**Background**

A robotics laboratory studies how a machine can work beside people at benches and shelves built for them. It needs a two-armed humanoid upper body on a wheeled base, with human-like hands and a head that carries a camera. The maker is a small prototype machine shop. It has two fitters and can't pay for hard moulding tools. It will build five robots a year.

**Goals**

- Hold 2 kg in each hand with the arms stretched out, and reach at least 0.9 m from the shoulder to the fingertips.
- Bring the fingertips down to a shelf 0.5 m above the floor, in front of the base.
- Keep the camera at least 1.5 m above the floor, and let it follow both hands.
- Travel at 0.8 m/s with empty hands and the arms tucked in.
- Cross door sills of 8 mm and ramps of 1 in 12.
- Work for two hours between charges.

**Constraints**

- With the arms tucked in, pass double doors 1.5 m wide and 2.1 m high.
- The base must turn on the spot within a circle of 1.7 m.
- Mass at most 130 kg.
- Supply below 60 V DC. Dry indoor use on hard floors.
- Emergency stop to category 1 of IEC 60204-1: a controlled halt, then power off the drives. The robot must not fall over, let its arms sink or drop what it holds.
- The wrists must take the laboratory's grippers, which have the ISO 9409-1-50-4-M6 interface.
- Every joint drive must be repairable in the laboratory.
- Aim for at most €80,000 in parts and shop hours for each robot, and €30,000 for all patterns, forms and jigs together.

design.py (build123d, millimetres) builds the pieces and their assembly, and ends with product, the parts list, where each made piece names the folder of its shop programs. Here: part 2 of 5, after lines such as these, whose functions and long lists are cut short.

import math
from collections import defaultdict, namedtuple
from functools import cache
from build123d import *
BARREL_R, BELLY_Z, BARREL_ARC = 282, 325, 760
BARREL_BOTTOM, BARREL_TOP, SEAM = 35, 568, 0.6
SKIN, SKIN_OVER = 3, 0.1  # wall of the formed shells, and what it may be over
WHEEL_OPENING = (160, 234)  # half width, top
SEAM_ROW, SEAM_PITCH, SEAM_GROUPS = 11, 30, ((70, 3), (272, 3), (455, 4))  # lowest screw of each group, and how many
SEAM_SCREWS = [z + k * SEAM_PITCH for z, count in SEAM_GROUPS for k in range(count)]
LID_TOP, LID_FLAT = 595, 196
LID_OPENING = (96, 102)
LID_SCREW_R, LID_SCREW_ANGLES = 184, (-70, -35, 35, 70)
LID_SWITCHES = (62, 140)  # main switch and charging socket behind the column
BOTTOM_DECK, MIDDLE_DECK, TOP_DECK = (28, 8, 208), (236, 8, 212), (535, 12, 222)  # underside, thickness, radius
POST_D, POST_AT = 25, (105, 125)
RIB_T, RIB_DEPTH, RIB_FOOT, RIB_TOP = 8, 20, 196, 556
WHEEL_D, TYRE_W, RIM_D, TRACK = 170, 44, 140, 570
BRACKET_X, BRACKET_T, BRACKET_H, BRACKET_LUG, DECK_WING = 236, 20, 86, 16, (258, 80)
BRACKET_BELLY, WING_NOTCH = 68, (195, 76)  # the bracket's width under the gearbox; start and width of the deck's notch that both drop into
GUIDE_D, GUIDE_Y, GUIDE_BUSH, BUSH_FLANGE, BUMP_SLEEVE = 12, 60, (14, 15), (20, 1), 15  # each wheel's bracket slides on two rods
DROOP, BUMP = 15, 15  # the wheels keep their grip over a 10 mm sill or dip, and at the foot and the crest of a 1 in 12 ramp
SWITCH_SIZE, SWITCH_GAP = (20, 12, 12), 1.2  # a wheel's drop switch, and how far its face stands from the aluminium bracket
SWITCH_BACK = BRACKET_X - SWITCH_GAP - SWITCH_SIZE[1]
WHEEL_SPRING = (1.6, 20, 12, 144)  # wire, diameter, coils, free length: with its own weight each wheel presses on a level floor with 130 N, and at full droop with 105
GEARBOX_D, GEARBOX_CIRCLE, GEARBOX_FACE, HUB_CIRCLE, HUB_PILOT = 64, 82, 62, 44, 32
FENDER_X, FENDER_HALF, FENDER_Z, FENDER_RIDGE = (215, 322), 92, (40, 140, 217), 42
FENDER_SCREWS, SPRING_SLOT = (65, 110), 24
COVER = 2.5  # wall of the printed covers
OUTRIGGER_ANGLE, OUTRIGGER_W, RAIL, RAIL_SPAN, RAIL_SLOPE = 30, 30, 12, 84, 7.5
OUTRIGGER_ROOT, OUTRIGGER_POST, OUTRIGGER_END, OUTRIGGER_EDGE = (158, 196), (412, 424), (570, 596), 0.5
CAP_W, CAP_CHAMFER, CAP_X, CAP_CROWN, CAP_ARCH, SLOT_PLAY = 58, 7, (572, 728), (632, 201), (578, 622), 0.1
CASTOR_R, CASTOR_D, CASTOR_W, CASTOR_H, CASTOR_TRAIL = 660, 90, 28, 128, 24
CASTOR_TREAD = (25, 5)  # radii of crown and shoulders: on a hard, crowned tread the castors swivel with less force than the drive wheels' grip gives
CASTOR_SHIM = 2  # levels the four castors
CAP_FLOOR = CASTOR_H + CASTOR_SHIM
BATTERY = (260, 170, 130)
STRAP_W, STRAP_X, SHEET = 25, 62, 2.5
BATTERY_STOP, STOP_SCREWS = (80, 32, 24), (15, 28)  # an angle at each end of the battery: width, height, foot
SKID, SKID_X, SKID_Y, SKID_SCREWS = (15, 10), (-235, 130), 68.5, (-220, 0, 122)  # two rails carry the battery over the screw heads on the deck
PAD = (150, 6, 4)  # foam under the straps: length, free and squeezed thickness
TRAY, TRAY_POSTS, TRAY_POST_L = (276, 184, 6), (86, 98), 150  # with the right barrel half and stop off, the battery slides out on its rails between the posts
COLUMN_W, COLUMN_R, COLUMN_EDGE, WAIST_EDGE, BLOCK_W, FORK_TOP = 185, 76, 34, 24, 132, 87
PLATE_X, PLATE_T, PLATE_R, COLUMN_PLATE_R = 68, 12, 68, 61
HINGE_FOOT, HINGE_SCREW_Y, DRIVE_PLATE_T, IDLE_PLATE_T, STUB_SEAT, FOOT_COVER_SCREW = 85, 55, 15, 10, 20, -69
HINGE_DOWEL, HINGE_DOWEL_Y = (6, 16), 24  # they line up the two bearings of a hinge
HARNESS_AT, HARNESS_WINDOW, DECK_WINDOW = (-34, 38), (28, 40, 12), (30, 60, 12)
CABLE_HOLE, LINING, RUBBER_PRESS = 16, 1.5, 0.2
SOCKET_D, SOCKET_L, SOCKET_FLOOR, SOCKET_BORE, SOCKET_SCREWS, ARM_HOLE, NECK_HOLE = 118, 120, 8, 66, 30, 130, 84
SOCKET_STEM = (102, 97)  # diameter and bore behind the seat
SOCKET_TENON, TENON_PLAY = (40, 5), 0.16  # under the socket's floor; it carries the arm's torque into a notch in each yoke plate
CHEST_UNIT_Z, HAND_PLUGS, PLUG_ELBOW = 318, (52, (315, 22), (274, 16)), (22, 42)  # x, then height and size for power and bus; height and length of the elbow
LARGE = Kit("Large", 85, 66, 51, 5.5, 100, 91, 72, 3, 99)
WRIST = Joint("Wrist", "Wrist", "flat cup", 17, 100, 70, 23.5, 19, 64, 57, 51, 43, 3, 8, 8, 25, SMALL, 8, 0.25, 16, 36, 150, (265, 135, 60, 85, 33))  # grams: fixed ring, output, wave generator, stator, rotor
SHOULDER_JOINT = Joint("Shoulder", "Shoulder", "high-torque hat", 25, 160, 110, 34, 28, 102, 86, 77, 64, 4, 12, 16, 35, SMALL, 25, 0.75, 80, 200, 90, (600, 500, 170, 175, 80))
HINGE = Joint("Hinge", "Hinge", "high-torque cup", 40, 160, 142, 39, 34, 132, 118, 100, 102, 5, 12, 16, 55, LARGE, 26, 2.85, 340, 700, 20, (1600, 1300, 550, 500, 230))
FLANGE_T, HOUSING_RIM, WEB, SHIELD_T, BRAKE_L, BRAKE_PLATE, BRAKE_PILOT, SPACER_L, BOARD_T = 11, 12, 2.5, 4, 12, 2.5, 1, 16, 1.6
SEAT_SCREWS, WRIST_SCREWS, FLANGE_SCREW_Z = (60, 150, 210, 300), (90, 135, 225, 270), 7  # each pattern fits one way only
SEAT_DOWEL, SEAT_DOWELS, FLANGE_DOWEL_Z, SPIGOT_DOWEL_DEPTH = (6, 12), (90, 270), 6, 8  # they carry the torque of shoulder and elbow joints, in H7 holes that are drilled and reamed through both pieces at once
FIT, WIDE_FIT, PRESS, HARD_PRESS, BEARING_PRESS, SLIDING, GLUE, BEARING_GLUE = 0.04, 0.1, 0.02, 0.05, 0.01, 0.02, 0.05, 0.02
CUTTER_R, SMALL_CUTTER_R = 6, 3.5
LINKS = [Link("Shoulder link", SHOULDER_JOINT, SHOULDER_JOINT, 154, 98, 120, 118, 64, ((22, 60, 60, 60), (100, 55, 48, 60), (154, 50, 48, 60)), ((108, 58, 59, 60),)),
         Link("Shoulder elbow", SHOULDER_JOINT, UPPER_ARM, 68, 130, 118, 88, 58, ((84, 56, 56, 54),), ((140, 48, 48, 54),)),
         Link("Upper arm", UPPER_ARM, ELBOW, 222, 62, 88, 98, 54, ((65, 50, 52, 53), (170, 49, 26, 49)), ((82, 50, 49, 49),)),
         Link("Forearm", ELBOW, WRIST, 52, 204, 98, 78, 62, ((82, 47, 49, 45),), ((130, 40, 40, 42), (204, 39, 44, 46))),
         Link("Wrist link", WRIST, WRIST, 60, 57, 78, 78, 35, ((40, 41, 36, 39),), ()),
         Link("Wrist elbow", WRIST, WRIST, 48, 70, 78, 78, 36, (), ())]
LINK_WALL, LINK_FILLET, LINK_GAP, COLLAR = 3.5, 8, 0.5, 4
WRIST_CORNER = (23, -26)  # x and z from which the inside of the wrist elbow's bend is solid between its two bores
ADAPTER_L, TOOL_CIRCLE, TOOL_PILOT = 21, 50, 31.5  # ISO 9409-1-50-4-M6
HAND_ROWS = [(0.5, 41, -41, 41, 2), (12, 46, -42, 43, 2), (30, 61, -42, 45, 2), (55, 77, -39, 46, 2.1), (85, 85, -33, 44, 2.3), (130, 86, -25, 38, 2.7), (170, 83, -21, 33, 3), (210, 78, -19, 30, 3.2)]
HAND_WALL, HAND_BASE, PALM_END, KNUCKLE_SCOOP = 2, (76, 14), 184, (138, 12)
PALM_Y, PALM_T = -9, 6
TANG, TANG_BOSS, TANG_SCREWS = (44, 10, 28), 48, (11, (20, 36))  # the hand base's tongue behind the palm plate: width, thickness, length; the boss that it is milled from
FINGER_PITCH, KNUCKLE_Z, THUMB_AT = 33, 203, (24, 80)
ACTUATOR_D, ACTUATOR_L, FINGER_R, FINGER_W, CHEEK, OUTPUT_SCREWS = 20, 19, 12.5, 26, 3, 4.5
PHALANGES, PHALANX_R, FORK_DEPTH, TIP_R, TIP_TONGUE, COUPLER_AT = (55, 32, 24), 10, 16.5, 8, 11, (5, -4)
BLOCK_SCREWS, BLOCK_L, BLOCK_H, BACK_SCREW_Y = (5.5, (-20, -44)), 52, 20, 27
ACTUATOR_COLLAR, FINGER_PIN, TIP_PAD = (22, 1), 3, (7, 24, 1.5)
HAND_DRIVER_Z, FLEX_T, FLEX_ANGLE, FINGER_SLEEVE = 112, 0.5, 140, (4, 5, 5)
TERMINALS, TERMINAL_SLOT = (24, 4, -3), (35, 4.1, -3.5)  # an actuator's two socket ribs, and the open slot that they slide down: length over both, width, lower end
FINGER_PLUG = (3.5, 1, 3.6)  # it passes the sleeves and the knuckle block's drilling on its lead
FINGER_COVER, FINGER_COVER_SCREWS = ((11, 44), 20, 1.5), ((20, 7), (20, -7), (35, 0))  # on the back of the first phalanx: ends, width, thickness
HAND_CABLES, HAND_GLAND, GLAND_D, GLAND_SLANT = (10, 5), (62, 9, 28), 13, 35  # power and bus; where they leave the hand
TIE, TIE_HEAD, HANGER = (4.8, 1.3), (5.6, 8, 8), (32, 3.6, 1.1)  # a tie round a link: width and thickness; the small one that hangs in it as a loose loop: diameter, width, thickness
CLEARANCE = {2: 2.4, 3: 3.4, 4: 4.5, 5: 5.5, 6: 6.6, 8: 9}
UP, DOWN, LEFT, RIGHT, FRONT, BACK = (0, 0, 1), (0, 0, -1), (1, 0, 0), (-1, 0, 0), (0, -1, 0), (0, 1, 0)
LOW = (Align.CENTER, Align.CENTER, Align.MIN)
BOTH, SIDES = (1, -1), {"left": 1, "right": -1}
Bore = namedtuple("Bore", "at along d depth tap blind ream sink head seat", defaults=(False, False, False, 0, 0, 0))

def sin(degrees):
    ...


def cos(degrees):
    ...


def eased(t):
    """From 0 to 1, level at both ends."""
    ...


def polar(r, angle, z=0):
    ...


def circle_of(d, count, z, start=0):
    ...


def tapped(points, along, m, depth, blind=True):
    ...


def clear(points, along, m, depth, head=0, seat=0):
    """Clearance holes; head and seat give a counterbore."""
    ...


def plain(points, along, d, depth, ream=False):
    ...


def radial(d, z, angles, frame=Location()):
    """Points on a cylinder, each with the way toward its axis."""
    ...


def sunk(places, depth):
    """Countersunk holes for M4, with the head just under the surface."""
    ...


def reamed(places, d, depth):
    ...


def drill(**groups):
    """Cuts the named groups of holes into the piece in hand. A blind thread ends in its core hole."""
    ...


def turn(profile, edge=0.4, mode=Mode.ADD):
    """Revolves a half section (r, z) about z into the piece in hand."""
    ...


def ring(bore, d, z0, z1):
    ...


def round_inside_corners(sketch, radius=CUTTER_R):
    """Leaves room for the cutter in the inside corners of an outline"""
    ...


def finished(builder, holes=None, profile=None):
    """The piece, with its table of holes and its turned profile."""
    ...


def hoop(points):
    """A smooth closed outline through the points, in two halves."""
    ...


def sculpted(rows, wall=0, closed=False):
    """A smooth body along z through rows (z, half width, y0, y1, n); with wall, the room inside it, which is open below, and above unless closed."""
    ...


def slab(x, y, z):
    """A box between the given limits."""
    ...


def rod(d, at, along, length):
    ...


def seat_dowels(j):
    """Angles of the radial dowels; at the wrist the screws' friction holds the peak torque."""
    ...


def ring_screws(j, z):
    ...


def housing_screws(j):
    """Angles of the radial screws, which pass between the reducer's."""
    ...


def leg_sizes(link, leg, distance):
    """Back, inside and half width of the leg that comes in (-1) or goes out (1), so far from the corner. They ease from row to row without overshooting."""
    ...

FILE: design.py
def link_contour(link, inside, leg, run):
    """A point on the back or the inside of the bend, so far along one leg from the middle of the bend."""
    flank = lambda which, distance: leg_sizes(link, which, distance)[1] if inside else -leg_sizes(link, which, distance)[0]
    radius, corner = LINK_FILLET if inside else link.crown, {1: 0, -1: 0}
    for which in BOTH * 4:
        corner[which] = flank(-which, corner[-which])
    angle = 45 + min(math.degrees(run / radius), 45)
    out = {leg: radius * (1 - cos(angle)) + max(run - radius * math.pi / 4, 0), -leg: radius * (1 - sin(angle))}
    return Vector(out[1] + flank(-1, corner[-1] + out[-1]), 0, -out[-1] - flank(1, corner[1] + out[1]))


@cache
def link_sections(link, past=6, pitch=9):
    """Ovals that fan out from the inside of the bend, and run past both seams."""
    sections, crowding = [], 0.14
    for leg, length, axis in ((-1, link.leg_in, Vector(DOWN)), (1, link.leg_out, Vector(LEFT))):
        back, inside = (length + past - link_contour(link, side, leg, length).dot(axis) + length for side in (False, True))
        count = round(back / pitch)
        for t in (k / count for k in (range(count, 0, -1) if leg < 0 else range(count + 1))):
            outer, inner = link_contour(link, False, leg, back * t), link_contour(link, True, leg, crowding * back * t * (1 - t) + inside * t * t)
            share, oval_points = eased(0.5 + leg * back * t / 100), []
            for a in range(110, 470, 20):
                p = (inner + outer) / 2 + (inner - outer) / 2 * cos(a)
                oval_points.append(p + Vector(BACK) * sin(a) * (share * leg_sizes(link, 1, p.X)[2] + (1 - share) * leg_sizes(link, -1, -p.Z)[2]))
            sections.append(oval_points)
    return sections


def link_body(link, wall=0):
    """The L's smooth outside, or with wall its room."""
    sections, hoops = link_sections(link), []
    for i, points in enumerate(sections):
        ahead = lambda k: Vector(UP) if i == 0 else Vector(LEFT) if i == len(sections) - 1 else sections[i + 1][k] - sections[i - 1][k]
        hoops.append(hoop([p + ahead(k).cross(points[(k + 1) % len(points)] - points[k - 1]).normalized() * wall for k, p in enumerate(points)]))
    return Solid.make_loft(hoops)


def link_ends(link):
    """For each end: its frame (z looks out of the link, z = 0 is the seam), the seat's diameter and depth, and the bore behind the seat."""
    return [(Pos(0, 0, -link.leg_in) * Rot(180, 0, 0), link.takes.seat, FLANGE_T, link.takes.seat - 6),
            (Pos(link.leg_out, 0, 0) * Rot(0, 90, 0), link.holds.seat, link.holds.width + HOUSING_RIM, max(link.holds.seat - 6, link.holds.kit.barrel + 2))]


def link_core(link, past):
    """The room in the casting: it narrows to a collar at each end. The wrist elbow's two collars meet, and the corner between them is solid."""
    room = link_body(link, LINK_WALL)
    for (frame, seat, depth, bore), d in zip(link_ends(link), (link.d_in - LINK_WALL, link.d_out - LINK_WALL / 2)):
        r, back = d / 2, -depth - COLLAR
        collar = Face(Wire.make_polygon([(0, 0, 100), (0, 0, back), (bore / 2 - 1, 0, back), (r, 0, back - r + bore / 2), (r, 0, 100)]))
        room = room.cut(frame * Solid.revolve(collar, 360, Axis.Z))
    if collars_meet := link is LINKS[-1]:
        room = room.cut(slab((WRIST_CORNER[0], 100), (-100, 100), (-100, WRIST_CORNER[1])))
    for (frame, seat, depth, bore), beyond in zip(link_ends(link), (COLLAR + (8 if collars_meet else 1), COLLAR + 8)):
        room = room.fuse(frame * rod(bore, (0, 0, -depth - beyond), UP, depth + beyond + past))
    return room


def arm_link(link):
    ends, rim = link_ends(link), -link.holds.width - HOUSING_RIM / 2
    wall_in, wall_out = (link.d_in - link.takes.seat) / 2, (link.d_out - link.holds.seat) / 2
    with BuildPart() as casting:
        add(link_body(link))
        add([frame * rod(160, (0, 0, -LINK_GAP), UP, 100) for frame, *_ in ends], mode=Mode.SUBTRACT)
        add(link_core(link, 2), mode=Mode.SUBTRACT)
        for frame, seat, depth, _ in ends:
            lead_in = Face(Wire.make_polygon([(0, 0, 0), (seat / 2 + 1, 0, 0), (seat / 2, 0, -1), (seat / 2, 0, -depth), (0, 0, -depth)]))
            add(frame * Solid.revolve(lead_in, 360, Axis.Z), mode=Mode.SUBTRACT)
        holes = drill(flange=sunk(radial(link.d_in, -FLANGE_SCREW_Z, SEAT_SCREWS, ends[0][0]), wall_in),
                      housing=sunk(radial(link.d_out, rim, housing_screws(link.holds), ends[1][0]), wall_out),
                      flange_dowel=reamed(radial(link.d_in, -FLANGE_DOWEL_Z, seat_dowels(link.takes), ends[0][0]), SEAT_DOWEL[0], wall_in),
                      housing_dowel=reamed(radial(link.d_out, rim, seat_dowels(link.holds), ends[1][0]), SEAT_DOWEL[0], wall_out))
    return finished(casting, holes)


def socket_tenon():
    with BuildSketch() as tenon:
        Rectangle(SOCKET_TENON[0] - TENON_PLAY, SOCKET_D + 2)
    return tenon.sketch


@cache
def make_shoulder_socket():
    j, floor, (stem, bore) = SHOULDER_JOINT, SOCKET_FLOOR - SOCKET_L, SOCKET_STEM
    stop, foot = -j.width - HOUSING_RIM, -SOCKET_L - SOCKET_TENON[1]
    with BuildPart() as socket:
        profile = turn([(j.seat / 2, -LINK_GAP), (SOCKET_D / 2, -LINK_GAP), (SOCKET_D / 2, stop - 3), (stem / 2, stop - 9), (stem / 2, foot), (SOCKET_BORE / 2, foot), (SOCKET_BORE / 2, floor),
                        (bore / 2, floor), (bore / 2, stop - 4), (j.seat / 2 - 3, stop), (j.seat / 2, stop)], 0.5)
        with BuildSketch(Plane.XY.offset(foot)):
            Circle(SOCKET_D / 2)
            add(socket_tenon(), mode=Mode.SUBTRACT)
        extrude(amount=SOCKET_TENON[1], mode=Mode.SUBTRACT)
        holes = drill(yoke=clear([(a * SOCKET_SCREWS, b * SOCKET_SCREWS, floor) for a in BOTH for b in BOTH], DOWN, 6, SOCKET_FLOOR),
                      housing=sunk(radial(SOCKET_D, -j.width - HOUSING_RIM / 2, SEAT_SCREWS), (SOCKET_D - j.seat) / 2),
                      housing_dowel=reamed(radial(SOCKET_D, -j.width - HOUSING_RIM / 2, SEAT_DOWELS), SEAT_DOWEL[0], (SOCKET_D - j.seat) / 2))
    return finished(socket, holes, profile)


@cache
def make_wrist_adapter():
    """Tool face to ISO 9409-1-50-4-M6."""
    d, seat = LINKS[-1].d_out, WRIST.seat
    with BuildPart() as adapter:
        profile = turn([(seat / 2, LINK_GAP), (d / 2, LINK_GAP), (d / 2, ADAPTER_L), (TOOL_PILOT / 2, ADAPTER_L), (TOOL_PILOT / 2, FLANGE_T + 1), (seat / 2 - 3, FLANGE_T + 1), (seat / 2 - 3, FLANGE_T), (seat / 2, FLANGE_T)], 0.5)
        holes = drill(tool=tapped(circle_of(TOOL_CIRCLE, 4, ADAPTER_L, 45), DOWN, 6, ADAPTER_L - FLANGE_T - 1, False), dowel=plain([(0, TOOL_CIRCLE / 2, ADAPTER_L)], DOWN, 6 - PRESS, ADAPTER_L - FLANGE_T - 1, True),
                      flange=sunk(radial(d, FLANGE_SCREW_Z, SEAT_SCREWS), (d - seat) / 2))
    return finished(adapter, holes, profile)


# ==== Hands. A finger link has its joint at the origin, with the axis along z; it points along +x and curls toward +y.

def actuator_screws():
    return [(OUTPUT_SCREWS * s, 0) for s in BOTH]


def terminal_slot(angle):
    """Across an actuator's seat, open to the side that the actuator comes from: it keys the case and leaves room for its plugs and leads."""
    with BuildSketch() as slot:
        SlotOverall(*TERMINAL_SLOT[:2], rotation=angle)
    return Pos(0, 0, TERMINAL_SLOT[2]) * slot.sketch


@cache
def make_finger_plug():
    """In the socket that looks along +x; one chamfered corner keys it."""
    with BuildPart() as plug:
        with Locations((FINGER_R, 0, 0)):
            Box(*FINGER_PLUG, align=(Align.MAX, Align.CENTER, Align.CENTER))
        chamfer(plug.edges().filter_by(Axis.X).group_by(Axis.Y)[0].sort_by(Axis.Z)[0], 0.4)
    return plug.part


@cache
def make_finger_actuator_case():
    """Flat brushless motor with a miniature strain-wave gear; it has a collar to stop on, a bush in its back for the fork's second pivot,
    and two ribs with sockets, through which supply and bus come in and go on"""
    half, r, collar, bush = ACTUATOR_L / 2, (ACTUATOR_D - GLUE) / 2, ACTUATOR_COLLAR[0] / 2 - 0.1, (FINGER_PIN + FIT) / 2
    stop = half - ACTUATOR_COLLAR[1]
    with BuildPart() as case:
        turn([(0, 3 - half), (bush, 3 - half), (bush, -half), (r, -half), (r, stop), (collar, stop), (collar, half), (7.6, half), (7.6, half - 5), (0, half - 5)], 0.3)
        with BuildSketch(Plane.XY.offset(TERMINALS[2])):
            Rectangle(*TERMINALS[:2])
            Circle(r - 1, mode=Mode.SUBTRACT)
        extrude(amount=half - TERMINALS[2])
        add([Rot(0, 0, a) * make_finger_plug() for a in (0, 180)], mode=Mode.SUBTRACT)
    return case.part


def actuator_seat():
    return [Bore(Vector(0, 0, ACTUATOR_L / 2), Vector(DOWN), ACTUATOR_D, ACTUATOR_L, ream=True, head=ACTUATOR_COLLAR[0], seat=ACTUATOR_COLLAR[1])]


@cache
def make_finger_actuator_output():
    face = FINGER_W / 2 - CHEEK
    with BuildPart() as output:
        turn([(0, ACTUATOR_L / 2 - 4.9), (7.5, ACTUATOR_L / 2 - 4.9), (7.5, face), (0, face)], 0.2)
        holes = drill(screw=tapped([(x, y, face) for x, y in actuator_screws()], DOWN, 2, 3.8), dowel=plain([(0, OUTPUT_SCREWS, face)], DOWN, FINGER_PIN + SLIDING, 3))
    return finished(output, holes)


@cache
def make_knuckle_block():
    """Its +y face lies on the palm plate, where two dowels and two screws hold it; the back shell is screwed to its other face."""
    foot, (across, rows) = FINGER_R, BLOCK_SCREWS
    with BuildPart() as block:
        with BuildSketch() as side:
            Circle(FINGER_R)
            with Locations((-BLOCK_L, foot)):
                Rectangle(BLOCK_L, BLOCK_H, align=(Align.MIN, Align.MAX))
            round_inside_corners(side, SMALL_CUTTER_R)
        extrude(amount=ACTUATOR_L / 2, both=True)
        extrude(terminal_slot(0), ACTUATOR_L, UP, mode=Mode.SUBTRACT)
        holes = drill(seat=actuator_seat(), screw=clear([(sum(rows) / 2, foot - BLOCK_H, across * s) for s in BOTH], BACK, 3, BLOCK_H),
                      shell=tapped([(x, foot - BLOCK_H, across * s) for x in rows for s in BOTH], BACK, 3, 7.5), dowel=plain([(x, foot, 0) for x in rows], FRONT, FINGER_PIN + SLIDING, 5, True),
                      lead=plain([(-BLOCK_L, 0, 0)], LEFT, 4, BLOCK_L - (TERMINAL_SLOT[0] - TERMINAL_SLOT[1]) / 2))
    return finished(block, holes)


def coupler_pins():
    """Where the tip's link is pinned with the finger straight: on the first phalanx, and on the tip."""
    across, along = COUPLER_AT
    return (PHALANGES[0] + along, across), (along, -across)


def fork(x0, x1):
    """Cuts the gap between a finger link's two cheeks."""
    with BuildSketch(Plane.XZ) as gap:
        with Locations(((x0 + x1) / 2, 0)):
            RectangleRounded(x1 - x0, FINGER_W - 2 * CHEEK, SMALL_CUTTER_R)
    extrude(gap.sketch, 20, both=True, mode=Mode.SUBTRACT)


@cache
def make_first_phalanx():
    """At each end one cheek is screwed and dowelled to an actuator's output, and the other has a pivot pin."""
    length, half = PHALANGES[0], FINGER_W / 2
    with BuildPart() as phalanx:
        with BuildSketch():
            with Locations((length / 2, 0)):
                SlotCenterToCenter(length, 2 * PHALANX_R)
        extrude(amount=half, both=True)
        fork(-20, FORK_DEPTH)
        fork(length - FORK_DEPTH, length + 20)
        holes = drill(screw=clear([(x + u, v, half) for x in (0, length) for u, v in actuator_screws()], DOWN, 2, CHEEK), pin=plain([(*coupler_pins()[0], -half)], UP, 2, CHEEK, True),
                      dowel=plain([(x, OUTPUT_SCREWS, half) for x in (0, length)], DOWN, FINGER_PIN - PRESS, CHEEK, True), pivot=plain([(x, 0, -half) for x in (0, length)], UP, FINGER_PIN - PRESS, CHEEK, True),
                      window=plain([(length / 2, 0, half)], DOWN, 12, FINGER_W), lead=plain([(FORK_DEPTH, 0, 0)], LEFT, FINGER_SLEEVE[1], length - 2 * FORK_DEPTH),
                      cover=tapped([(x, -PHALANX_R, z) for x, z in FINGER_COVER_SCREWS], BACK, 2, 5))
    return finished(phalanx, holes)


@cache
def make_finger_cover():
    """It reaches over both forks and guards the flat cable in them. Drawn flat, with z = 0 on the phalanx."""
    (start, end), width, t = FINGER_COVER
    with BuildPart() as cover:
        with BuildSketch():
            with Locations(((start + end) / 2, 0)):
                RectangleRounded(end - start, width, 2)
        extrude(amount=t)
        holes = drill(screw=clear([(x, y, t) for x, y in FINGER_COVER_SCREWS], DOWN, 2, t))
    return finished(cover, holes)


@cache
def make_middle_phalanx():
    length = PHALANGES[1]
    with BuildPart() as phalanx:
        with BuildSketch() as side:
            Circle(FINGER_R)
            with Locations((length / 2, 0)):
                SlotCenterToCenter(length, 2 * TIP_R - 3)
            round_inside_corners(side, SMALL_CUTTER_R)
        extrude(amount=ACTUATOR_L / 2, both=True)
        extrude(terminal_slot(FLEX_ANGLE), ACTUATOR_L, UP, mode=Mode.SUBTRACT)
        holes = drill(seat=actuator_seat(), pin=plain([(length, 0, ACTUATOR_L / 2)], DOWN, 3.05, ACTUATOR_L))
    return finished(phalanx, holes)


@cache
def make_fingertip():
    length, half = PHALANGES[2], FINGER_W / 2
    with BuildPart() as tip:
        with BuildSketch():
            Circle(TIP_R + 1)
            with Locations((length - TIP_R + 2, 0)):
                Circle(TIP_R - 2)
            make_hull()
        extrude(amount=half, both=True)
        fork(-20, TIP_TONGUE)
        holes = drill(pivot=plain([(0, 0, half)], DOWN, 3 - PRESS, FINGER_W, True), pin=plain([(*coupler_pins()[1], -half)], UP, 2, CHEEK, True))
    return finished(tip, holes)


def make_finger_pad():
    with BuildPart() as pad:
        Box(*TIP_PAD, align=(Align.MAX, Align.CENTER, Align.MIN))
        chamfer(pad.edges().group_by(Axis.Z)[-1], 0.7)
    return pad.part


def pad_seat():
    """The far end of a fingertip's gripping face."""
    centre = PHALANGES[2] - TIP_R + 2
    slope = math.degrees(math.asin(3 / centre))
    return Plane(Vector(centre, 0) + Vector(polar(TIP_R - 2, 90 - slope)), x_dir=polar(1, -slope), z_dir=polar(1, 90 - slope)).location


def coupler_length():
    return math.hypot(PHALANGES[1], 2 * COUPLER_AT[0])


@cache
def make_tip_link():
    with BuildPart() as link:
        with BuildSketch():
            with Locations((coupler_length() / 2, 0)):
                SlotCenterToCenter(coupler_length(), 6)
        extrude(amount=1.5)
        holes = drill(pin=plain([(0, 0, 1.5), (coupler_length(), 0, 1.5)], DOWN, 2.05, 1.5))
    return finished(link, holes)


@cache
def make_link_pin():
    with BuildPart() as pin:
        turn([(0, -2.7), (2, -2.7), (2, -1.9), (1, -1.9), (1, CHEEK - 0.2), (0, CHEEK - 0.2)], 0.2)
    return pin.part


def finger_frames():
    """The four knuckles, in the hand."""
    return [Plane(((k - 1.5) * FINGER_PITCH, PALM_Y + PALM_T + FINGER_R, KNUCKLE_Z), x_dir=UP, z_dir=LEFT).location for k in range(4)]


def thumb_frame(side):
    return Plane((side * THUMB_AT[0], PALM_Y - FINGER_R, THUMB_AT[1]), x_dir=UP, z_dir=RIGHT).location


def block_holes(frames, name, y):
    """Where a group of the knuckle blocks' holes lies in the hand, at the height y."""
    return [((p := (frame * Pos(h.at)).position).X, y, p.Z) for frame in frames for h in make_knuckle_block().holes[name]]


def shell_screws(sign):
    """Two radial screws into the hand base, on the back (1) or the palm (-1)."""
    return radial(HAND_BASE[0], HAND_BASE[1] / 2, (sign * 70, sign * 110))


def hand_tang():
    with BuildSketch() as tang:
        with Locations((0, PALM_Y + PALM_T)):
            Rectangle(*TANG[:2], align=(Align.CENTER, Align.MIN))
    return tang.sketch


def tang_screws(y):
    across, rows = TANG_SCREWS
    return [(s * across, y, z) for s in BOTH for z in rows]


@cache
def make_hand_base():
    """The palm plate stands on it and is screwed flat to its tang, which takes the bending."""
    d, length = HAND_BASE
    with BuildPart() as base:
        profile = turn([(0, -3), ((TOOL_PILOT - FIT) / 2, -3), ((TOOL_PILOT - FIT) / 2, 0), (d / 2, 0), (d / 2, length),
                        (TANG_BOSS / 2, length), (TANG_BOSS / 2, length + TANG[2]), (0, length + TANG[2])], 0.5)
        with BuildSketch(Plane.XY.offset(length)):
            Circle(d / 2)
            add(hand_tang(), mode=Mode.SUBTRACT)
        extrude(amount=TANG[2], mode=Mode.SUBTRACT)
        holes = drill(tool=clear(circle_of(TOOL_CIRCLE, 4, length, 45), DOWN, 6, length, 11, 6), dowel=plain([(0, TOOL_CIRCLE / 2, length)], DOWN, 6 + PRESS, length, True),
                      plate=clear([(27 * s, PALM_Y + PALM_T / 2, 0) for s in BOTH], UP, 3, length, 6, 4), tang=clear(tang_screws(PALM_Y + PALM_T + TANG[1]), FRONT, 4, TANG[1]),
                      shell=[Bore(p, n, 3, 6, tap=True, blind=True) for s in BOTH for p, n in shell_screws(s)])
    return finished(base, holes, profile)


def palm_bosses():
    return [(56 * s, PALM_Y, 140) for s in BOTH]


@cache
def make_palm_plate():
    root, reach = HAND_BASE[1], 1.5 * FINGER_PITCH + 10
    screws, dowels = (block_holes([*finger_frames(), *map(thumb_frame, BOTH)], name, PALM_Y + PALM_T) for name in ("screw", "dowel"))
    with BuildPart() as plate:
        with BuildSketch(Plane.XZ.offset(-PALM_Y)):
            outline = [(35, root), (37, 70), (reach + 4, 125), (reach + 4, KNUCKLE_Z - 15)]
            Polygon(*outline, *[(-x, z) for x, z in outline[::-1]], align=None)
            with Locations((0, 116)):
                RectangleRounded(40, 44, 8, mode=Mode.SUBTRACT)
        extrude(amount=-PALM_T)
        holes = drill(finger=tapped(screws, FRONT, 3, PALM_T, False), dowel=plain(dowels, FRONT, FINGER_PIN - PRESS, PALM_T, True),
                      boss=tapped([(x, PALM_Y + PALM_T, z) for x, _, z in palm_bosses()], FRONT, 3, PALM_T, False),
                      driver=tapped([(31 * s, PALM_Y + PALM_T, HAND_DRIVER_Z) for s in BOTH], FRONT, 3, PALM_T, False),
                      root=tapped([(27 * s, PALM_Y + PALM_T / 2, root) for s in BOTH], UP, 3, 8), tang=tapped(tang_screws(PALM_Y + PALM_T), FRONT, 4, PALM_T, False))
    return finished(plate, holes)


@cache
def hand_skin(wall=0):
    return sculpted(HAND_ROWS, wall)


def hand_collar(sign):
    """Pads of a shell that lie on the hand base, and their screw holes."""
    pads = [rod(10, p - n * 4.6, n, 8).cut(rod(HAND_BASE[0], (0, 0, -5), UP, 30)) for p, n in shell_screws(sign)]
    return pads, [Bore(p - n * 9, n, CLEARANCE[3], 9, head=6.5, seat=6) for p, n in shell_screws(sign)]


@cache
def make_hand_back_shell():
    foot, (across, rows) = PALM_Y + PALM_T + BLOCK_H, BLOCK_SCREWS
    (pads, wrist), screws = hand_collar(1), block_holes(finger_frames(), "shell", 40)
    with BuildPart() as shell:
        add(hand_skin())
        bars = [slab((-64, 64), (foot, 60), (KNUCKLE_Z + x - 5, KNUCKLE_Z + x + 5)) for x in rows]
        add(hand_skin(HAND_WALL).cut(*bars, *pads), mode=Mode.SUBTRACT)
        add(slab((-100, 100), (-60, 0.15), (-5, 220)), mode=Mode.SUBTRACT)
        with BuildSketch(Plane((0, 0, HAND_ROWS[-1][0]), x_dir=LEFT, z_dir=BACK)):
            RectangleRounded(KNUCKLE_SCOOP[0], 2 * KNUCKLE_SCOOP[1], 10)
        extrude(amount=60, mode=Mode.SUBTRACT)
        x, y, z = HAND_GLAND
        holes = drill(finger=clear(screws, FRONT, 3, 40 - foot, 6.5, 40 - BACK_SCREW_Y), wrist=wrist,
                      cable=[h for s in BOTH for h in plain([(s * (x + 4), y, z - 6)], (-s * sin(GLAND_SLANT), 0, cos(GLAND_SLANT)), GLAND_D, 44)])
    return finished(shell, holes)


def hand_palm(side):
    pads, wrist = hand_collar(-1)
    with BuildPart() as shell:
        add(hand_skin())
        bosses = [rod(11, p, FRONT, 30) for p in palm_bosses()]
        add(hand_skin(HAND_WALL).cut(*bosses, *pads), mode=Mode.SUBTRACT)
        x = side * THUMB_AT[0]
        add([slab((-100, 100), (-0.15, 60), (-5, 220)), slab((-68, 68), (-60, 5), (PALM_END + 4.5, 220)), slab((x - 17, x + 17), (-60, -5), (THUMB_AT[1] - BLOCK_L - 1, THUMB_AT[1] + 40))], mode=Mode.SUBTRACT)
        holes = drill(plate=clear([(x, -30, z) for x, _, z in palm_bosses()], BACK, 3, 30 + PALM_Y, 6.5, 30 + PALM_Y - 7), wrist=wrist)
    return finished(shell, holes)


# ==== Base

def barrel_radius(z, inset=0):
    return BARREL_R - BARREL_ARC + math.sqrt((BARREL_ARC - inset) ** 2 - (z - BELLY_Z) ** 2)


def barrel_body(inset, bottom, top):
    points = [(barrel_radius(z, inset), 0, z) for z in (bottom, BELLY_Z, top)]
    side = Wire([Edge.make_three_point_arc(*points), *Wire.make_polygon([points[2], (0, 0, top), (0, 0, bottom), points[0]], close=False).edges()])
    return Rot(0, 0, 180) * Solid.revolve(Face(side), 360, Axis.Z)


def seam_screw(z, inset):
    """A point of a seam's screw row in the plane of its rib, (distance from the middle, z), and the way inward."""
    lean = math.degrees(math.asin((z - BELLY_Z) / BARREL_ARC))
    r = barrel_radius(z) - inset * cos(lean)
    return math.sqrt(r * r - SEAM_ROW ** 2), z - inset * sin(lean), (-cos(lean), -sin(lean))


@cache
def make_barrel_half():
    half, top = WHEEL_OPENING
    with BuildPart() as shell:
        add(barrel_body(0, BARREL_BOTTOM, BARREL_TOP))
        add([barrel_body(SKIN, BARREL_BOTTOM - 1, BARREL_TOP + 1), slab((-300, SEAM / 2), (-300, 300), (0, 600))], mode=Mode.SUBTRACT)
        with BuildSketch(Plane.YZ):
            RectangleRounded(2 * half, 2 * top, 12)
        extrude(amount=300, mode=Mode.SUBTRACT)
        holes = drill(seam=[Bore(Vector(SEAM_ROW, s * y, at), Vector(0, s * u, v), CLEARANCE[3], SKIN, seat=-SKIN_OVER) for s in BOTH for y, at, (u, v) in (seam_screw(z, 0) for z in SEAM_SCREWS)])
    return finished(shell, holes)


def lid_body(inset, bottom=BARREL_TOP + SEAM):
    """Flat on top, and rounded off toward the rim."""
    wide, high = barrel_radius(BARREL_TOP) - LID_FLAT, LID_TOP - BARREL_TOP - SEAM
    r = (wide ** 2 + high ** 2) / (2 * high)
    end = math.degrees(math.acos((bottom - LID_TOP + r) / (r - inset)))
    points = [(LID_FLAT + (r - inset) * sin(a), 0, LID_TOP - r + (r - inset) * cos(a)) for a in (0, end / 2, end)]
    side = Wire([Edge.make_three_point_arc(*points), *Wire.make_polygon([points[2], (0, 0, bottom), (0, 0, LID_TOP - inset), points[0]], close=False).edges()])
    return Rot(0, 0, 180) * Solid.revolve(Face(side), 360, Axis.Z)


@cache
def lid_opening():
    with BuildSketch() as opening:
        RectangleRounded(2 * LID_OPENING[0], 2 * LID_OPENING[1], 8)
        with Locations((0, -LID_OPENING[1]), (0, LID_OPENING[1])):
            Rectangle(BLOCK_W - 2, 2 * (LID_OPENING[1] - COLUMN_R - 2), mode=Mode.SUBTRACT)
        fillet([v for v in opening.vertices() if abs(v.X) < BLOCK_W / 2], 4)
    return opening.sketch


def lid_half(switch_y, switch_d):
    with BuildPart() as lid:
        add(lid_body(0))
        add([lid_body(SKIN, BARREL_TOP - 1), slab((-300, SEAM / 2), (-300, 300), (500, 600))], mode=Mode.SUBTRACT)
        extrude(Pos(0, 0, BARREL_TOP) * lid_opening(), 40, UP, mode=Mode.SUBTRACT)
        holes = drill(rim=clear([polar(LID_SCREW_R, a, LID_TOP) for a in LID_SCREW_ANGLES], DOWN, 4, SKIN, seat=-SKIN_OVER), switch=plain([(LID_SWITCHES[0], switch_y, LID_TOP)], DOWN, switch_d, SKIN))
    return finished(lid, holes)


@cache
def make_left_lid():
    return lid_half(LID_SWITCHES[1], 22.5)


@cache
def make_right_lid():
    return lid_half(-LID_SWITCHES[1], 16.5)


@cache
def make_seam_rib():
    """Drawn flat: x is the distance from the barrel's middle, y the height."""
    bottom, top = sum(BOTTOM_DECK[:2]), TOP_DECK[0]
    edge = lambda z: (math.sqrt(barrel_radius(z, SKIN) ** 2 - (SEAM_ROW + RIB_T / 2) ** 2), z)
    inner = lambda z: (edge(z)[0] - RIB_DEPTH, z)
    with BuildPart() as rib:
        with BuildSketch():
            with BuildLine():
                ThreePointArc(edge(bottom), edge(BELLY_Z), edge(RIB_TOP))
                Polyline(edge(RIB_TOP), (TOP_DECK[2] + 1, RIB_TOP), (TOP_DECK[2] + 1, top), (RIB_FOOT - 8, top), (RIB_FOOT - 8, top - 16), inner(top - 40))
                ThreePointArc(inner(top - 40), inner(BELLY_Z), inner(bottom + 40))
                Polyline(inner(bottom + 40), (RIB_FOOT - 8, bottom + 16), (RIB_FOOT - 8, bottom), edge(bottom))
            make_face()
        extrude(amount=RIB_T / 2, both=True)
        holes = drill(seam=[Bore(Vector(y, at, 0), Vector(u, v, 0), 3, 8.5, tap=True, blind=True) for y, at, (u, v) in (seam_screw(z, SKIN) for z in SEAM_SCREWS)],
                      foot=tapped([(RIB_FOOT, bottom, 0)], BACK, 4, 10) + tapped([(RIB_FOOT, top, 0)], FRONT, 4, 10))
    return finished(rib, holes)


def outrigger_angles():
    return (OUTRIGGER_ANGLE, 180 - OUTRIGGER_ANGLE, 180 + OUTRIGGER_ANGLE, -OUTRIGGER_ANGLE)


def root_screws():
    return (OUTRIGGER_ROOT[0] + 10, OUTRIGGER_ROOT[1] - 10)


def corners(x, y, z):
    return [(a * x, b * y, z) for a in BOTH for b in BOTH]


def frame_screws(z, along, depth):
    """The holes that the bottom and middle decks share: outriggers and the wheels' guide rods."""
    return dict(outrigger=clear([polar(r, a, z) for a in outrigger_angles() for r in root_screws()], along, 8, depth), guide=clear(corners(BRACKET_X + BRACKET_T / 2, GUIDE_Y, z), along, 6, depth))


Unit = namedtuple("Unit", "name size deck at turn m")
UNITS = [Unit("Computer", (120, 120, 55), "tray", ((-72, 0),), 90, 4), Unit("Converter", (100, 56, 34), "tray", ((70, 62),), 0, 4), Unit("Safety relay", (100, 45, 70), "tray", ((70, 0),), 0, 4),
         Unit("Inertial sensor", (40, 36, 20), "middle", ((0, -140),), 0, 4), Unit("Brake chopper", (100, 44, 30), "tray", ((70, -62),), 0, 4),
         Unit("Wheel amplifier", (76, 36, 110), "bottom", ((-54, -72), (54, -72)), 0, 4), Unit("Contactor", (50, 44, 58), "bottom", ((-48, 76), (48, 76)), 0, 4),
         Unit("Fuse block", (110, 34, 36), "bottom", ((0, 150),), 0, 4), Unit("Wheel drop switch", SWITCH_SIZE, "bottom", tuple((s * (SWITCH_BACK + SWITCH_SIZE[1] / 2), GUIDE_Y - 1) for s in BOTH), 90, 4)]
CHEST_UNIT = Unit("Chest distributor", (70, 44, 24), "chest", ((0, 0),), 0, 4)
HAND_DRIVER = Unit("Hand driver", (50, 56, 16), "palm", ((0, 0),), 0, 3)

def unit_ears(unit):
    return [(s * (unit.size[0] / 2 + 6), 0, 3) for s in BOTH]


def boxed_unit(unit):
    """A bought electrical unit on a foot with two screw holes."""
    length, width, height = unit.size
    with BuildPart() as box:
        with BuildSketch():
            RectangleRounded(length + 22, min(width, 30), 3)
        extrude(amount=3)
        Box(length, width, height, align=LOW)
        chamfer(box.edges().group_by(Axis.Z)[-1], 2)
        holes = drill(foot=clear(unit_ears(unit), DOWN, unit.m, 3))
    return finished(box, holes)


def unit_screws(deck, z, depth):
    return tapped([(Pos(*at, z - 3) * Rot(0, 0, u.turn) * Pos(ear)).position for u in UNITS if u.deck == deck for at in u.at for ear in unit_ears(u)], DOWN, 4, depth, False)


def deck_plate(deck, wings, windows):
    z, t, r = deck
    with BuildSketch(Plane.XY.offset(z)) as plate:
        Circle(r)
        if wings:
            RectangleRounded(2 * DECK_WING[0], 2 * DECK_WING[1], 12)
        for x, y, w, h in windows:
            with Locations((x, y)):
                RectangleRounded(w, h, DECK_WINDOW[2], mode=Mode.SUBTRACT)
    return plate.sketch


@cache
def make_bottom_deck():
    (z, t, _), (start, width) = BOTTOM_DECK, WING_NOTCH
    notches = [(s * DECK_WING[0], 0, 2 * (DECK_WING[0] - start), width) for s in BOTH]
    with BuildPart() as deck:
        extrude(deck_plate(BOTTOM_DECK, True, [(0, 0, 110, 84), (125, 0, 110, 84), (-125, 0, 110, 84), (0, -138, 170, 64), *notches]), t)
        holes = drill(**frame_screws(z, UP, t), rib=clear(corners(SEAM_ROW, RIB_FOOT, z), UP, 4, t), unit=unit_screws("bottom", z + t, t))
    return finished(deck, holes)


def strap_feet(z):
    return corners(STRAP_X, BATTERY[1] / 2 + SHEET + 13, z)


@cache
def make_middle_deck():
    z, t, _ = MIDDLE_DECK
    with BuildPart() as deck:
        extrude(deck_plate(MIDDLE_DECK, True, [(-62, 0, 104, 130), (62, 0, 104, 130), (0, 148, 140, 64), (210, 0, 70, 84), (-210, 0, 70, 84)]), t)
        holes = drill(**frame_screws(z + t, DOWN, t), post=clear(corners(*POST_AT, z), UP, 8, t), strap=tapped(strap_feet(z + t), DOWN, 4, t, False),
                      rail=tapped([(x, s * SKID_Y, z + t) for x in SKID_SCREWS for s in BOTH], DOWN, 4, t, False),
                      stop=tapped(corners(BATTERY[0] / 2 + STOP_SCREWS[0], STOP_SCREWS[1], z + t), DOWN, 4, t, False), tray=tapped(corners(*TRAY_POSTS, z + t), DOWN, 6, t, False), unit=unit_screws("middle", z + t, t))
    return finished(deck, holes)


def drive_plate_x():
    """The middle of a hinge's drive plate, behind the cartridge's rim."""
    return PLATE_X - FLANGE_T - HINGE.width - HOUSING_RIM - DRIVE_PLATE_T / 2


def hinge_screws(z, depth):
    """Holes for the screws and dowels of a hinge's two plates."""
    driven, idle = drive_plate_x(), (IDLE_PLATE_T - BLOCK_W) / 2
    return dict(drive=clear([(driven, s * HINGE_SCREW_Y, z) for s in BOTH], UP, 8, depth), idle=clear([(idle, s * HINGE_SCREW_Y, z) for s in BOTH], UP, 6, depth),
                hinge=plain([(x, s * HINGE_DOWEL_Y, z + depth) for x in (driven, idle) for s in BOTH], DOWN, HINGE_DOWEL[0] - PRESS, depth, True))


@cache
def make_top_deck():
    z, t, _ = TOP_DECK
    with BuildPart() as deck:
        extrude(deck_plate(TOP_DECK, False, [(0, 135, 156, 60), (0, -135, 156, 60), (148, 0, 92, 160), (-148, 0, 92, 160), (*HARNESS_AT, *DECK_WINDOW[:2])]), t)
        holes = drill(**hinge_screws(z, t), post=clear(corners(*POST_AT, z + t), DOWN, 8, t), rib=clear(corners(SEAM_ROW, RIB_FOOT, z + t), DOWN, 4, t),
                      lid=tapped([polar(LID_SCREW_R, a + turn, z + t) for turn in (0, 180) for a in LID_SCREW_ANGLES], DOWN, 4, t, False))
    return finished(deck, holes)


@cache
def make_deck_post():
    length = TOP_DECK[0] - sum(MIDDLE_DECK[:2])
    with BuildPart() as post:
        profile = turn([(0, 0), (POST_D / 2, 0), (POST_D / 2, length), (0, length)], 0.5)
        holes = drill(screw=tapped([(0, 0, 0)], UP, 8, 20) + tapped([(0, 0, length)], DOWN, 8, 20))
    return finished(post, holes, profile)


def rail_top(x):
    return MIDDLE_DECK[0] - (x - OUTRIGGER_ROOT[1]) * math.tan(math.radians(RAIL_SLOPE))


def cap_screws():
    x = (CAP_X[0] + OUTRIGGER_END[1]) / 2
    return [(x, rail_top(x) - 20), (x, rail_top(x) - RAIL_SPAN + 32)]


def outrigger_frame():
    """Drawn flat: x is the distance from the barrel's middle, y the height."""
    (inner, outer), end, floor, roof = OUTRIGGER_ROOT, OUTRIGGER_END[1], sum(BOTTOM_DECK[:2]), MIDDLE_DECK[0]
    with BuildPart() as frame:
        with BuildSketch() as side:
            Polygon((inner, floor), (outer, floor), (outer, rail_top(outer) - RAIL_SPAN), (end - 20, rail_top(end - 20) - RAIL_SPAN), (end, CAP_FLOOR - 4), (end, rail_top(end)),
                    (outer, roof), (inner, roof), (inner, roof - 28), (inner + 18, roof - 46), (inner + 18, floor + 46), (inner, floor + 28), align=None)
            for x0, x1 in ((outer + 50, OUTRIGGER_POST[0]), (OUTRIGGER_POST[1], OUTRIGGER_END[0])):
                window = Polygon(*[(x, rail_top(x) - drop) for x, drop in ((x0, RAIL_SPAN - RAIL), (x1, RAIL_SPAN - RAIL), (x1, RAIL), (x0, RAIL))], align=None, mode=Mode.PRIVATE)
                add(window.face().fillet_2d(5.5, window.vertices()), mode=Mode.SUBTRACT)
            round_inside_corners(side, 2 * CUTTER_R)
        extrude(amount=OUTRIGGER_W / 2, both=True)
    return frame.part


@cache
def make_outrigger():
    floor, roof = sum(BOTTOM_DECK[:2]), MIDDLE_DECK[0]
    with BuildPart() as leg:
        add(outrigger_frame())
        chamfer([e for f in leg.faces().filter_by(Plane.XY) for e in f.edges()], OUTRIGGER_EDGE)
        holes = drill(root=tapped([(x, floor, 0) for x in root_screws()], BACK, 8, 19) + tapped([(x, roof, 0) for x in root_screws()], FRONT, 8, 19),
                      cap=tapped([(x, y, OUTRIGGER_W / 2) for x, y in cap_screws()], DOWN, 8, OUTRIGGER_W, False))
    return finished(leg, holes)


@cache
def make_castor_cap():
    """Drawn like the outrigger, whose end sits in its slot."""
    (back, nose), half, heel = CAP_X, CAP_W / 2, rail_top(CAP_X[0]) - RAIL_SPAN - 2
    crown = [(back, rail_top(back) + 2), CAP_CROWN, (nose, CAP_FLOOR + 14)]
    with BuildPart() as cap:
        with BuildSketch():
            with BuildLine():
                ThreePointArc(*crown)
                Polyline(crown[2], (nose, CAP_FLOOR), (CAP_ARCH[1], CAP_FLOOR))
                TangentArc((CAP_ARCH[1], CAP_FLOOR), (CAP_ARCH[0], heel), tangent=RIGHT)
                Polyline((CAP_ARCH[0], heel), (back, heel), crown[0])
            make_face()
        extrude(amount=half, both=True)
        chamfer(cap.edges().filter_by(GeomType.CIRCLE).sort_by(SortBy.RADIUS)[-2:], CAP_CHAMFER)
        add(slab((back - 1, OUTRIGGER_END[1]), (0, 300), (-(OUTRIGGER_W + SLOT_PLAY) / 2, (OUTRIGGER_W + SLOT_PLAY) / 2)), mode=Mode.SUBTRACT)
        holes = drill(outrigger=clear([(x, y, half) for x, y in cap_screws()], DOWN, 8, half, 14, 8.5), castor=tapped([(CASTOR_R, CAP_FLOOR, 0)], BACK, 12, 28))
    return finished(cap, holes)


def make_castor_shim():
    with BuildPart() as shim:
        turn(ring(13, 37, 0, CASTOR_SHIM), 0)
    return shim.part


@cache
def make_castor_head():
    """z = 0 is the seat of the head."""
    with BuildPart() as head:
        turn([(0, -10), (8.5, -10), (8.5, -8), (6, -8), (6, -5), (23, -5), (23, -2), (20, 0), (6, 0), (6, 25), (0, 25)], 0.6)
    return head.part


@cache
def make_castor_fork():
    axle, top, inside = CASTOR_D / 2 - CASTOR_H, -5.2, CASTOR_W / 2 + 2
    with BuildPart() as fork:
        with BuildSketch(Plane.XZ):
            with Locations((2, top - 8)):
                Rectangle(48, 16)
            with Locations((CASTOR_TRAIL, axle)):
                Circle(12)
            make_hull()
        extrude(amount=inside + 2.5, both=True)
        add(slab((-40, 60), (-inside, inside), (-CASTOR_H, top - 2.5)), mode=Mode.SUBTRACT)
        add([rod(48, (0, 0, top), DOWN, 2.5), slab((24, 46), (-inside, inside), (top - 10, top - 7)), slab((24, 26), (-inside, inside), (top - 8, top))])
        add([rod(8, (CASTOR_TRAIL, -inside, axle), BACK, 2 * inside), *[rod(14, (CASTOR_TRAIL, s * inside, axle), (0, s, 0), 6) for s in BOTH]])
        add([rod(18, (-1, s * inside, top - 34), (0, s, 0), 4.5) for s in BOTH])
        add(rod(12.2, (0, 0, 0), DOWN, 12), mode=Mode.SUBTRACT)
    return fork.part


@cache
def make_castor_wheel():
    half = CASTOR_W / 2
    with BuildPart() as wheel:
        turn([(4.1, -half - 1.8), (9, -half - 1.8), (9, -5), (28, -5), (31, -half + 2), (33, -half + 2), (33, half - 2), (31, half - 2), (28, 5), (9, 5), (9, half + 1.8), (4.1, half + 1.8)])
    return wheel.part


@cache
def make_castor_tyre():
    crown, shoulder = CASTOR_TREAD
    with BuildPart() as tyre:
        with BuildSketch(Plane.XZ) as section:
            Polygon(*ring(66, CASTOR_D + 2, -CASTOR_W / 2, CASTOR_W / 2), align=None)
            with Locations((CASTOR_D / 2 - crown, 0)):
                Circle(crown, mode=Mode.INTERSECT)
            fillet(section.vertices().group_by(Axis.X)[1], shoulder)
        revolve(axis=Axis.Z)
    return tyre.part


def fender_outline(inset):
    bottom, shoulder, top = FENDER_Z
    side = [(FENDER_HALF - inset, bottom - 5 * bool(inset)), (FENDER_HALF - inset, shoulder - 0.3 * inset), (FENDER_RIDGE - 0.55 * inset, top - inset)]
    return [*side, *[(-y, z) for y, z in side[::-1]]]


def bracket_ends():
    """Heights of a wheel bracket's lower and upper edge."""
    bottom = sum(BOTTOM_DECK[:2]) + DROOP + BUSH_FLANGE[1]
    return bottom, bottom + BRACKET_H


def spring_room():
    """From the upper bush's flange to the middle deck."""
    return MIDDLE_DECK[0] - bracket_ends()[1] - BUSH_FLANGE[1]


@cache
def make_wheel_bracket():
    """Drawn flat: x runs fore and aft, y is the height, and z = 0 is the inner face."""
    (bottom, top), half, axle = bracket_ends(), FENDER_HALF - COVER, WHEEL_D / 2
    with BuildPart() as bracket:
        with BuildSketch() as outline:
            with Locations((0, (bottom + top) / 2)):
                RectangleRounded(2 * half, BRACKET_H, 4)
            with Locations((0, axle)):
                RectangleRounded(BRACKET_BELLY, BRACKET_H, 3)
            round_inside_corners(outline)
            with Locations(*[(s * (GUIDE_Y + 1), (bottom + top) / 2) for s in BOTH]):
                RectangleRounded(26, BRACKET_H - 2 * BRACKET_LUG, CUTTER_R, mode=Mode.SUBTRACT)
        extrude(amount=BRACKET_T)
        holes = drill(seat=plain([(0, axle, BRACKET_T)], DOWN, GEARBOX_D, BRACKET_T, True),
                      gearbox=tapped([(x, axle + y, 0) for x, y, _ in circle_of(GEARBOX_CIRCLE, 6, 0)], UP, 5, 14),
                      guide=plain([(s * GUIDE_Y, top, BRACKET_T / 2) for s in BOTH], FRONT, GUIDE_BUSH[0], BRACKET_H, True),
                      fender=[h for s in BOTH for h in tapped([(s * half, y, BRACKET_T / 2) for y in FENDER_SCREWS], (-s, 0, 0), 4, 9)])
    return finished(bracket, holes)


@cache
def make_guide_rod():
    length = MIDDLE_DECK[0] - sum(BOTTOM_DECK[:2])
    with BuildPart() as guide:
        turn([(0, 0), (GUIDE_D / 2, 0), (GUIDE_D / 2, length), (0, length)], 0.5)
        holes = drill(screw=tapped([(0, 0, 0)], UP, 6, 15) + tapped([(0, 0, length)], DOWN, 6, 15))
    return finished(guide, holes)


def make_guide_bush():
    """z = 0 is the seat of its flange."""
    (d, length), (flange, t), bore = GUIDE_BUSH, BUSH_FLANGE, (GUIDE_D + 2 * FIT) / 2
    with BuildPart() as bush:
        turn([(bore, t), (flange / 2, t), (flange / 2, 0), ((d + HARD_PRESS) / 2, 0), ((d + HARD_PRESS) / 2, t - length), (bore, t - length)], 0.2)
    return bush.part


def make_bump_sleeve():
    """Pushed onto the rod, it guides the spring and ends the wheel's way up; z = 0 is the spring's lower seat."""
    with BuildPart() as sleeve:
        turn(ring(GUIDE_D - HARD_PRESS, BUMP_SLEEVE, BUMP, spring_room()), 0)
    return sleeve.part


def make_wheel_spring():
    wire, d, *_ = WHEEL_SPRING
    with BuildPart() as spring:
        turn(ring(d - 2 * wire, d, 0, spring_room()), 0)
    return spring.part


@cache
def make_wheel_drive_case():
    """400 W servo with brake on a planetary wheel gearbox; z = 0 is the seat of its flange"""
    with BuildPart() as case:
        turn([(0, -8), (47, -8), (47, 0), ((GEARBOX_D - FIT) / 2, 0), ((GEARBOX_D - FIT) / 2, GEARBOX_FACE - 6), (20, GEARBOX_FACE - 6), (20, 10), (0, 10)], 0.5)
        with BuildSketch(Plane.XY.offset(-8)):
            RectangleRounded(60, 60, 9)
        extrude(amount=-165)
        holes = drill(flange=clear(circle_of(GEARBOX_CIRCLE, 6, -8), UP, 5, 8))
    return finished(case, holes)


@cache
def make_wheel_drive_output():
    with BuildPart() as output:
        turn([(0, 10.1), (19.9, 10.1), (19.9, GEARBOX_FACE - 5.8), (28, GEARBOX_FACE - 5.8), (28, GEARBOX_FACE + 4), ((HUB_PILOT - FIT) / 2, GEARBOX_FACE + 4), ((HUB_PILOT - FIT) / 2, GEARBOX_FACE + 8), (0, GEARBOX_FACE + 8)], 0.5)
        holes = drill(hub=tapped(circle_of(HUB_CIRCLE, 6, GEARBOX_FACE + 4), DOWN, 5, 7.5))
    return finished(output, holes)


@cache
def make_wheel_hub():
    inner, web, outer = (TRACK - TYRE_W) / 2 - BRACKET_X, GEARBOX_FACE + 4, GEARBOX_FACE + 10
    with BuildPart() as hub:
        profile = turn([(RIM_D / 2 - 4, inner - 3), (RIM_D / 2 + 4, inner - 3), (RIM_D / 2 + 4, inner), ((RIM_D - GLUE) / 2, inner), ((RIM_D - GLUE) / 2, outer), (HUB_PILOT / 2, outer), (HUB_PILOT / 2, web), (RIM_D / 2 - 4, web)], 0.5)
        holes = drill(screw=clear(circle_of(HUB_CIRCLE, 6, outer), DOWN, 5, outer - web), window=plain(circle_of(94, 6, outer, 30), DOWN, 24, outer - web))
    return finished(hub, holes, profile)


@cache
def make_wheel_tyre():
    inner = (TRACK - TYRE_W) / 2 - BRACKET_X
    with BuildPart() as tyre:
        turn(ring(RIM_D, WHEEL_D, inner, inner + TYRE_W), 0)
        fillet(tyre.edges().filter_by(GeomType.CIRCLE).group_by(SortBy.RADIUS)[-1], 6)
    return tyre.part


@cache
def make_fender():
    inner, outer = FENDER_X
    with BuildPart() as fender:
        with BuildSketch(Plane.YZ.offset(inner)):
            Polygon(*fender_outline(0), align=None)
        extrude(amount=outer - inner)
        chamfer(fender.faces().sort_by(Axis.X)[-1].edges().sort_by(Axis.Z)[1:], 1.5)
        with BuildSketch(Plane.YZ.offset(inner - 1)):
            Polygon(*fender_outline(COVER), align=None)
        extrude(amount=outer - inner + 1 - COVER, mode=Mode.SUBTRACT)
        slope = math.degrees(math.atan2(FENDER_Z[2] - FENDER_Z[1], FENDER_HALF - FENDER_RIDGE))
        z = FENDER_Z[1] + ((FENDER_HALF - GUIDE_Y) * sin(slope) - COVER / 2) / cos(slope)
        with BuildSketch(*[Plane((inner, s * GUIDE_Y, z), x_dir=LEFT, z_dir=(0, s * sin(slope), cos(slope))) for s in BOTH]):
            RectangleRounded(2 * (BRACKET_X - inner) + BRACKET_T + SPRING_SLOT, (SPRING_SLOT + COVER * sin(slope)) / cos(slope), SPRING_SLOT / 2)  # for the wheel's springs
        extrude(amount=COVER, both=True, mode=Mode.SUBTRACT)
        holes = drill(screw=[h for s in BOTH for h in clear([(BRACKET_X + BRACKET_T / 2, s * FENDER_HALF, z) for z in FENDER_SCREWS], (0, -s, 0), 4, COVER)])
    return finished(fender, holes)


def bent(path, width):
    """Adds a strip of sheet along y whose middle line runs through the points (x, z), with inside radii of one thickness."""
    with BuildSketch(Plane.XZ) as section:
        with BuildLine():
            FilletPolyline(*path, radius=1.5 * SHEET)
            offset(amount=SHEET / 2, kind=Kind.INTERSECTION)
        make_face()
        for end, before in ((path[0], path[1]), (path[-1], path[-2])):
            with Locations(Location((*end, 0), math.degrees(math.atan2(end[1] - before[1], end[0] - before[0])))):
                Rectangle(SHEET, 2 * SHEET, align=(Align.MIN, Align.CENTER), mode=Mode.SUBTRACT)
    extrude(section.sketch, width / 2, both=True)


def hat_path(span, height, foot):
    """A bridge with a foot at each side; span and height are taken outside."""
    x, t = (span - SHEET) / 2, SHEET / 2
    return [(-span / 2 - foot, t), (-x, t), (-x, height - t), (x, height - t), (x, t), (span / 2 + foot, t)]


@cache
def make_battery_strap():
    span = BATTERY[1] + 2 * SHEET + 1
    with BuildPart() as strap:
        bent(path := hat_path(span, SKID[1] + BATTERY[2] + PAD[2] + SHEET, 21), STRAP_W)
        holes = drill(foot=clear([(y, 0, SHEET) for x, y, _ in strap_feet(0) if x > 0], DOWN, 4, SHEET))
    return finished(strap, holes, path)


@cache
def make_battery_rail():
    (width, height), (start, end) = SKID, SKID_X
    with BuildPart() as rail:
        with BuildSketch(Plane.YZ.offset(start)):
            Rectangle(width, height, align=(Align.CENTER, Align.MIN))
        extrude(amount=end - start)
        holes = drill(deck=sunk([(Vector(x, 0, height), Vector(DOWN)) for x in SKID_SCREWS], height))
    return finished(rail, holes)


@cache
def make_battery_stop():
    """x = 0 is the battery's end."""
    (width, height, foot), (x, y), play = BATTERY_STOP, STOP_SCREWS, 0.5
    with BuildPart() as stop:
        bent(path := [(play + SHEET / 2, height), (play + SHEET / 2, SHEET / 2), (foot, SHEET / 2)], width)
        holes = drill(foot=clear([(x, s * y, SHEET) for s in BOTH], DOWN, 4, SHEET))
    return finished(stop, holes, path)


def make_battery_pad():
    """At its free thickness; z = 0 is the strap's foot."""
    length, free, squeezed = PAD
    with BuildPart() as pad:
        with BuildSketch(Plane.XY.offset(SKID[1] + BATTERY[2] + squeezed)):
            Rectangle(length, STRAP_W)
        extrude(amount=-free)
    return pad.part


@cache
def make_electronics_tray():
    length, width, t = TRAY
    with BuildPart() as tray:
        with BuildSketch():
            RectangleRounded(length, width, 8)
            with Locations(*[(s * TRAY_POSTS[0], 0) for s in BOTH]):
                SlotCenterToCenter(2 * TRAY_POSTS[1], 18, rotation=90)
            for unit in (u for u in UNITS if u.deck == "tray"):
                with Locations(*unit.at):
                    RectangleRounded(unit.size[0] - 20, unit.size[1] - 16, 8, rotation=unit.turn, mode=Mode.SUBTRACT)
        extrude(amount=t)
        holes = drill(post=clear(corners(*TRAY_POSTS, t), DOWN, 4, t), unit=unit_screws("tray", t, t))
    return finished(tray, holes)


@cache
def make_battery():
    with BuildPart() as pack:
        Box(*BATTERY, align=LOW)
        fillet(pack.edges().filter_by(Axis.X), 6)
    return pack.part


def panel_unit(d, bezel, high, deep):
    """A switch or socket for a round panel hole; z = 0 is the panel's face."""
    with BuildPart() as unit:
        turn([(0, -deep), (d / 2, -deep), (d / 2, 0), (d / 2 + 3, 0), (d / 2 + 3, high / 2), (bezel / 2, high / 2), (bezel / 2, high), (0, high)], 1)
    return unit.part


def panel_nut(d):
    with BuildPart() as nut:
        with BuildSketch(Plane.XY.offset(-SKIN)):
            RegularPolygon(d / 2 + 2.5, 6, major_radius=False)
            Circle(d / 2, mode=Mode.SUBTRACT)
        extrude(amount=-4)
    return nut.part


def hand_connector(d):
    """A panel socket and its angled plug, whose clamp lets the cable out along +x; the two are drawn as one"""
    high, length = PLUG_ELBOW
    with BuildPart() as connector:
        add(panel_unit(d, d, high + d / 2, 16))
        add(rod(d - 4, (0, 0, high), LEFT, length))
    return connector.part


def make_hand_power_connector():
    return hand_connector(HAND_PLUGS[1][1])


def make_hand_bus_connector():
    return hand_connector(HAND_PLUGS[2][1])


def cable_bush(d):
    """A rubber sleeve that grips a cable in the hand's shell; a pull draws its collar against the wall."""
    r = (GLAND_D + RUBBER_PRESS) / 2
    with BuildPart() as bush:
        turn([(d / 2, 0), (r, 0), (r, 16), (r + 2.4, 16), (r + 2.4, 20), (d / 2, 20)], 0.6)
    return bush.part


def make_large_cable_bush():
    return cable_bush(HAND_CABLES[0])


def make_small_cable_bush():
    return cable_bush(HAND_CABLES[1])


def link_tie(d):
    """A cable tie drawn tight round a link; at +x it rises over a hanger."""
    (width, t), r, ear = TIE, (d - HARD_PRESS) / 2, 4
    with BuildPart() as tie:
        for grow, mode in ((t, Mode.ADD), (0, Mode.SUBTRACT)):
            with BuildSketch():
                Circle(r + grow)
                with Locations((r - ear / 2, 0)):
                    Circle(ear + grow)
                make_hull()
            extrude(amount=width / 2, both=True, mode=mode)
        with PolarLocations(r + t / 4, 1, 30):
            Box(*TIE_HEAD, align=(Align.MIN, Align.CENTER, Align.CENTER))
    return tie.part


def make_shoulder_tie():
    return link_tie(LINKS[0].d_in)


def make_arm_tie():
    return link_tie(LINKS[1].d_out)


def make_cable_hanger():
    """A cable tie closed to a loose loop, in which a hand's cable slides."""
    d, width, t = HANGER
    with BuildPart() as hanger:
        turn(ring(d - 2 * t, d, -width / 2, width / 2), 0)
        with Locations((d / 2 - t / 2, 0)):
            Box(4, 6, 6, align=(Align.MIN, Align.CENTER, Align.CENTER))
    return hanger.part


def make_stop_button():
    return panel_unit(22, 40, 28, 38)


def make_release_button():
    return panel_unit(16, 12, 8, 22)


def make_main_switch():
    return panel_unit(22, 18, 6, 36)


def make_charging_socket():
    return panel_unit(16, 14, 6, 22)


def make_large_panel_nut():
    return panel_nut(22)


def make_small_panel_nut():
    return panel_nut(16)


# ==== Column and chest. Side plates are drawn flat: x runs toward the back, y up from their hinge, and z toward the robot's left.

def hinge_plate(thickness, r, foot):
    with BuildSketch() as outline:
        Circle(r)
        Rectangle(2 * r, foot, align=(Align.CENTER, Align.MAX))
    extrude(outline.sketch, thickness)


def foot_holes(thickness, foot, m):
    """Threads and dowel holes in the edge that a hinge's plate stands on."""
    (d, length), z = HINGE_DOWEL, thickness / 2
    return tapped([(s * HINGE_SCREW_Y, -foot, z) for s in BOTH], BACK, m, 2.5 * m) + plain([(s * HINGE_DOWEL_Y, -foot, z) for s in BOTH], BACK, d + SLIDING, length / 2 + 1, True)


def foot_cover_threads(z, r):
    return [h for s in BOTH for h in tapped([(s * r, FOOT_COVER_SCREW, z)], (-s, 0, 0), 4, 8.8)]


def drive_plate_holes(foot):
    t = DRIVE_PLATE_T
    return dict(seat=plain([(0, 0, t)], DOWN, LARGE.barrel, t, True), reducer=tapped(ring_screws(HINGE, t), DOWN, HINGE.m, t, False), foot=foot_holes(t, foot, 8))


def idle_plate_holes(foot):
    return dict(seat=plain([(0, 0, IDLE_PLATE_T)], DOWN, STUB_SEAT, IDLE_PLATE_T, True), foot=foot_holes(IDLE_PLATE_T, foot, 6))
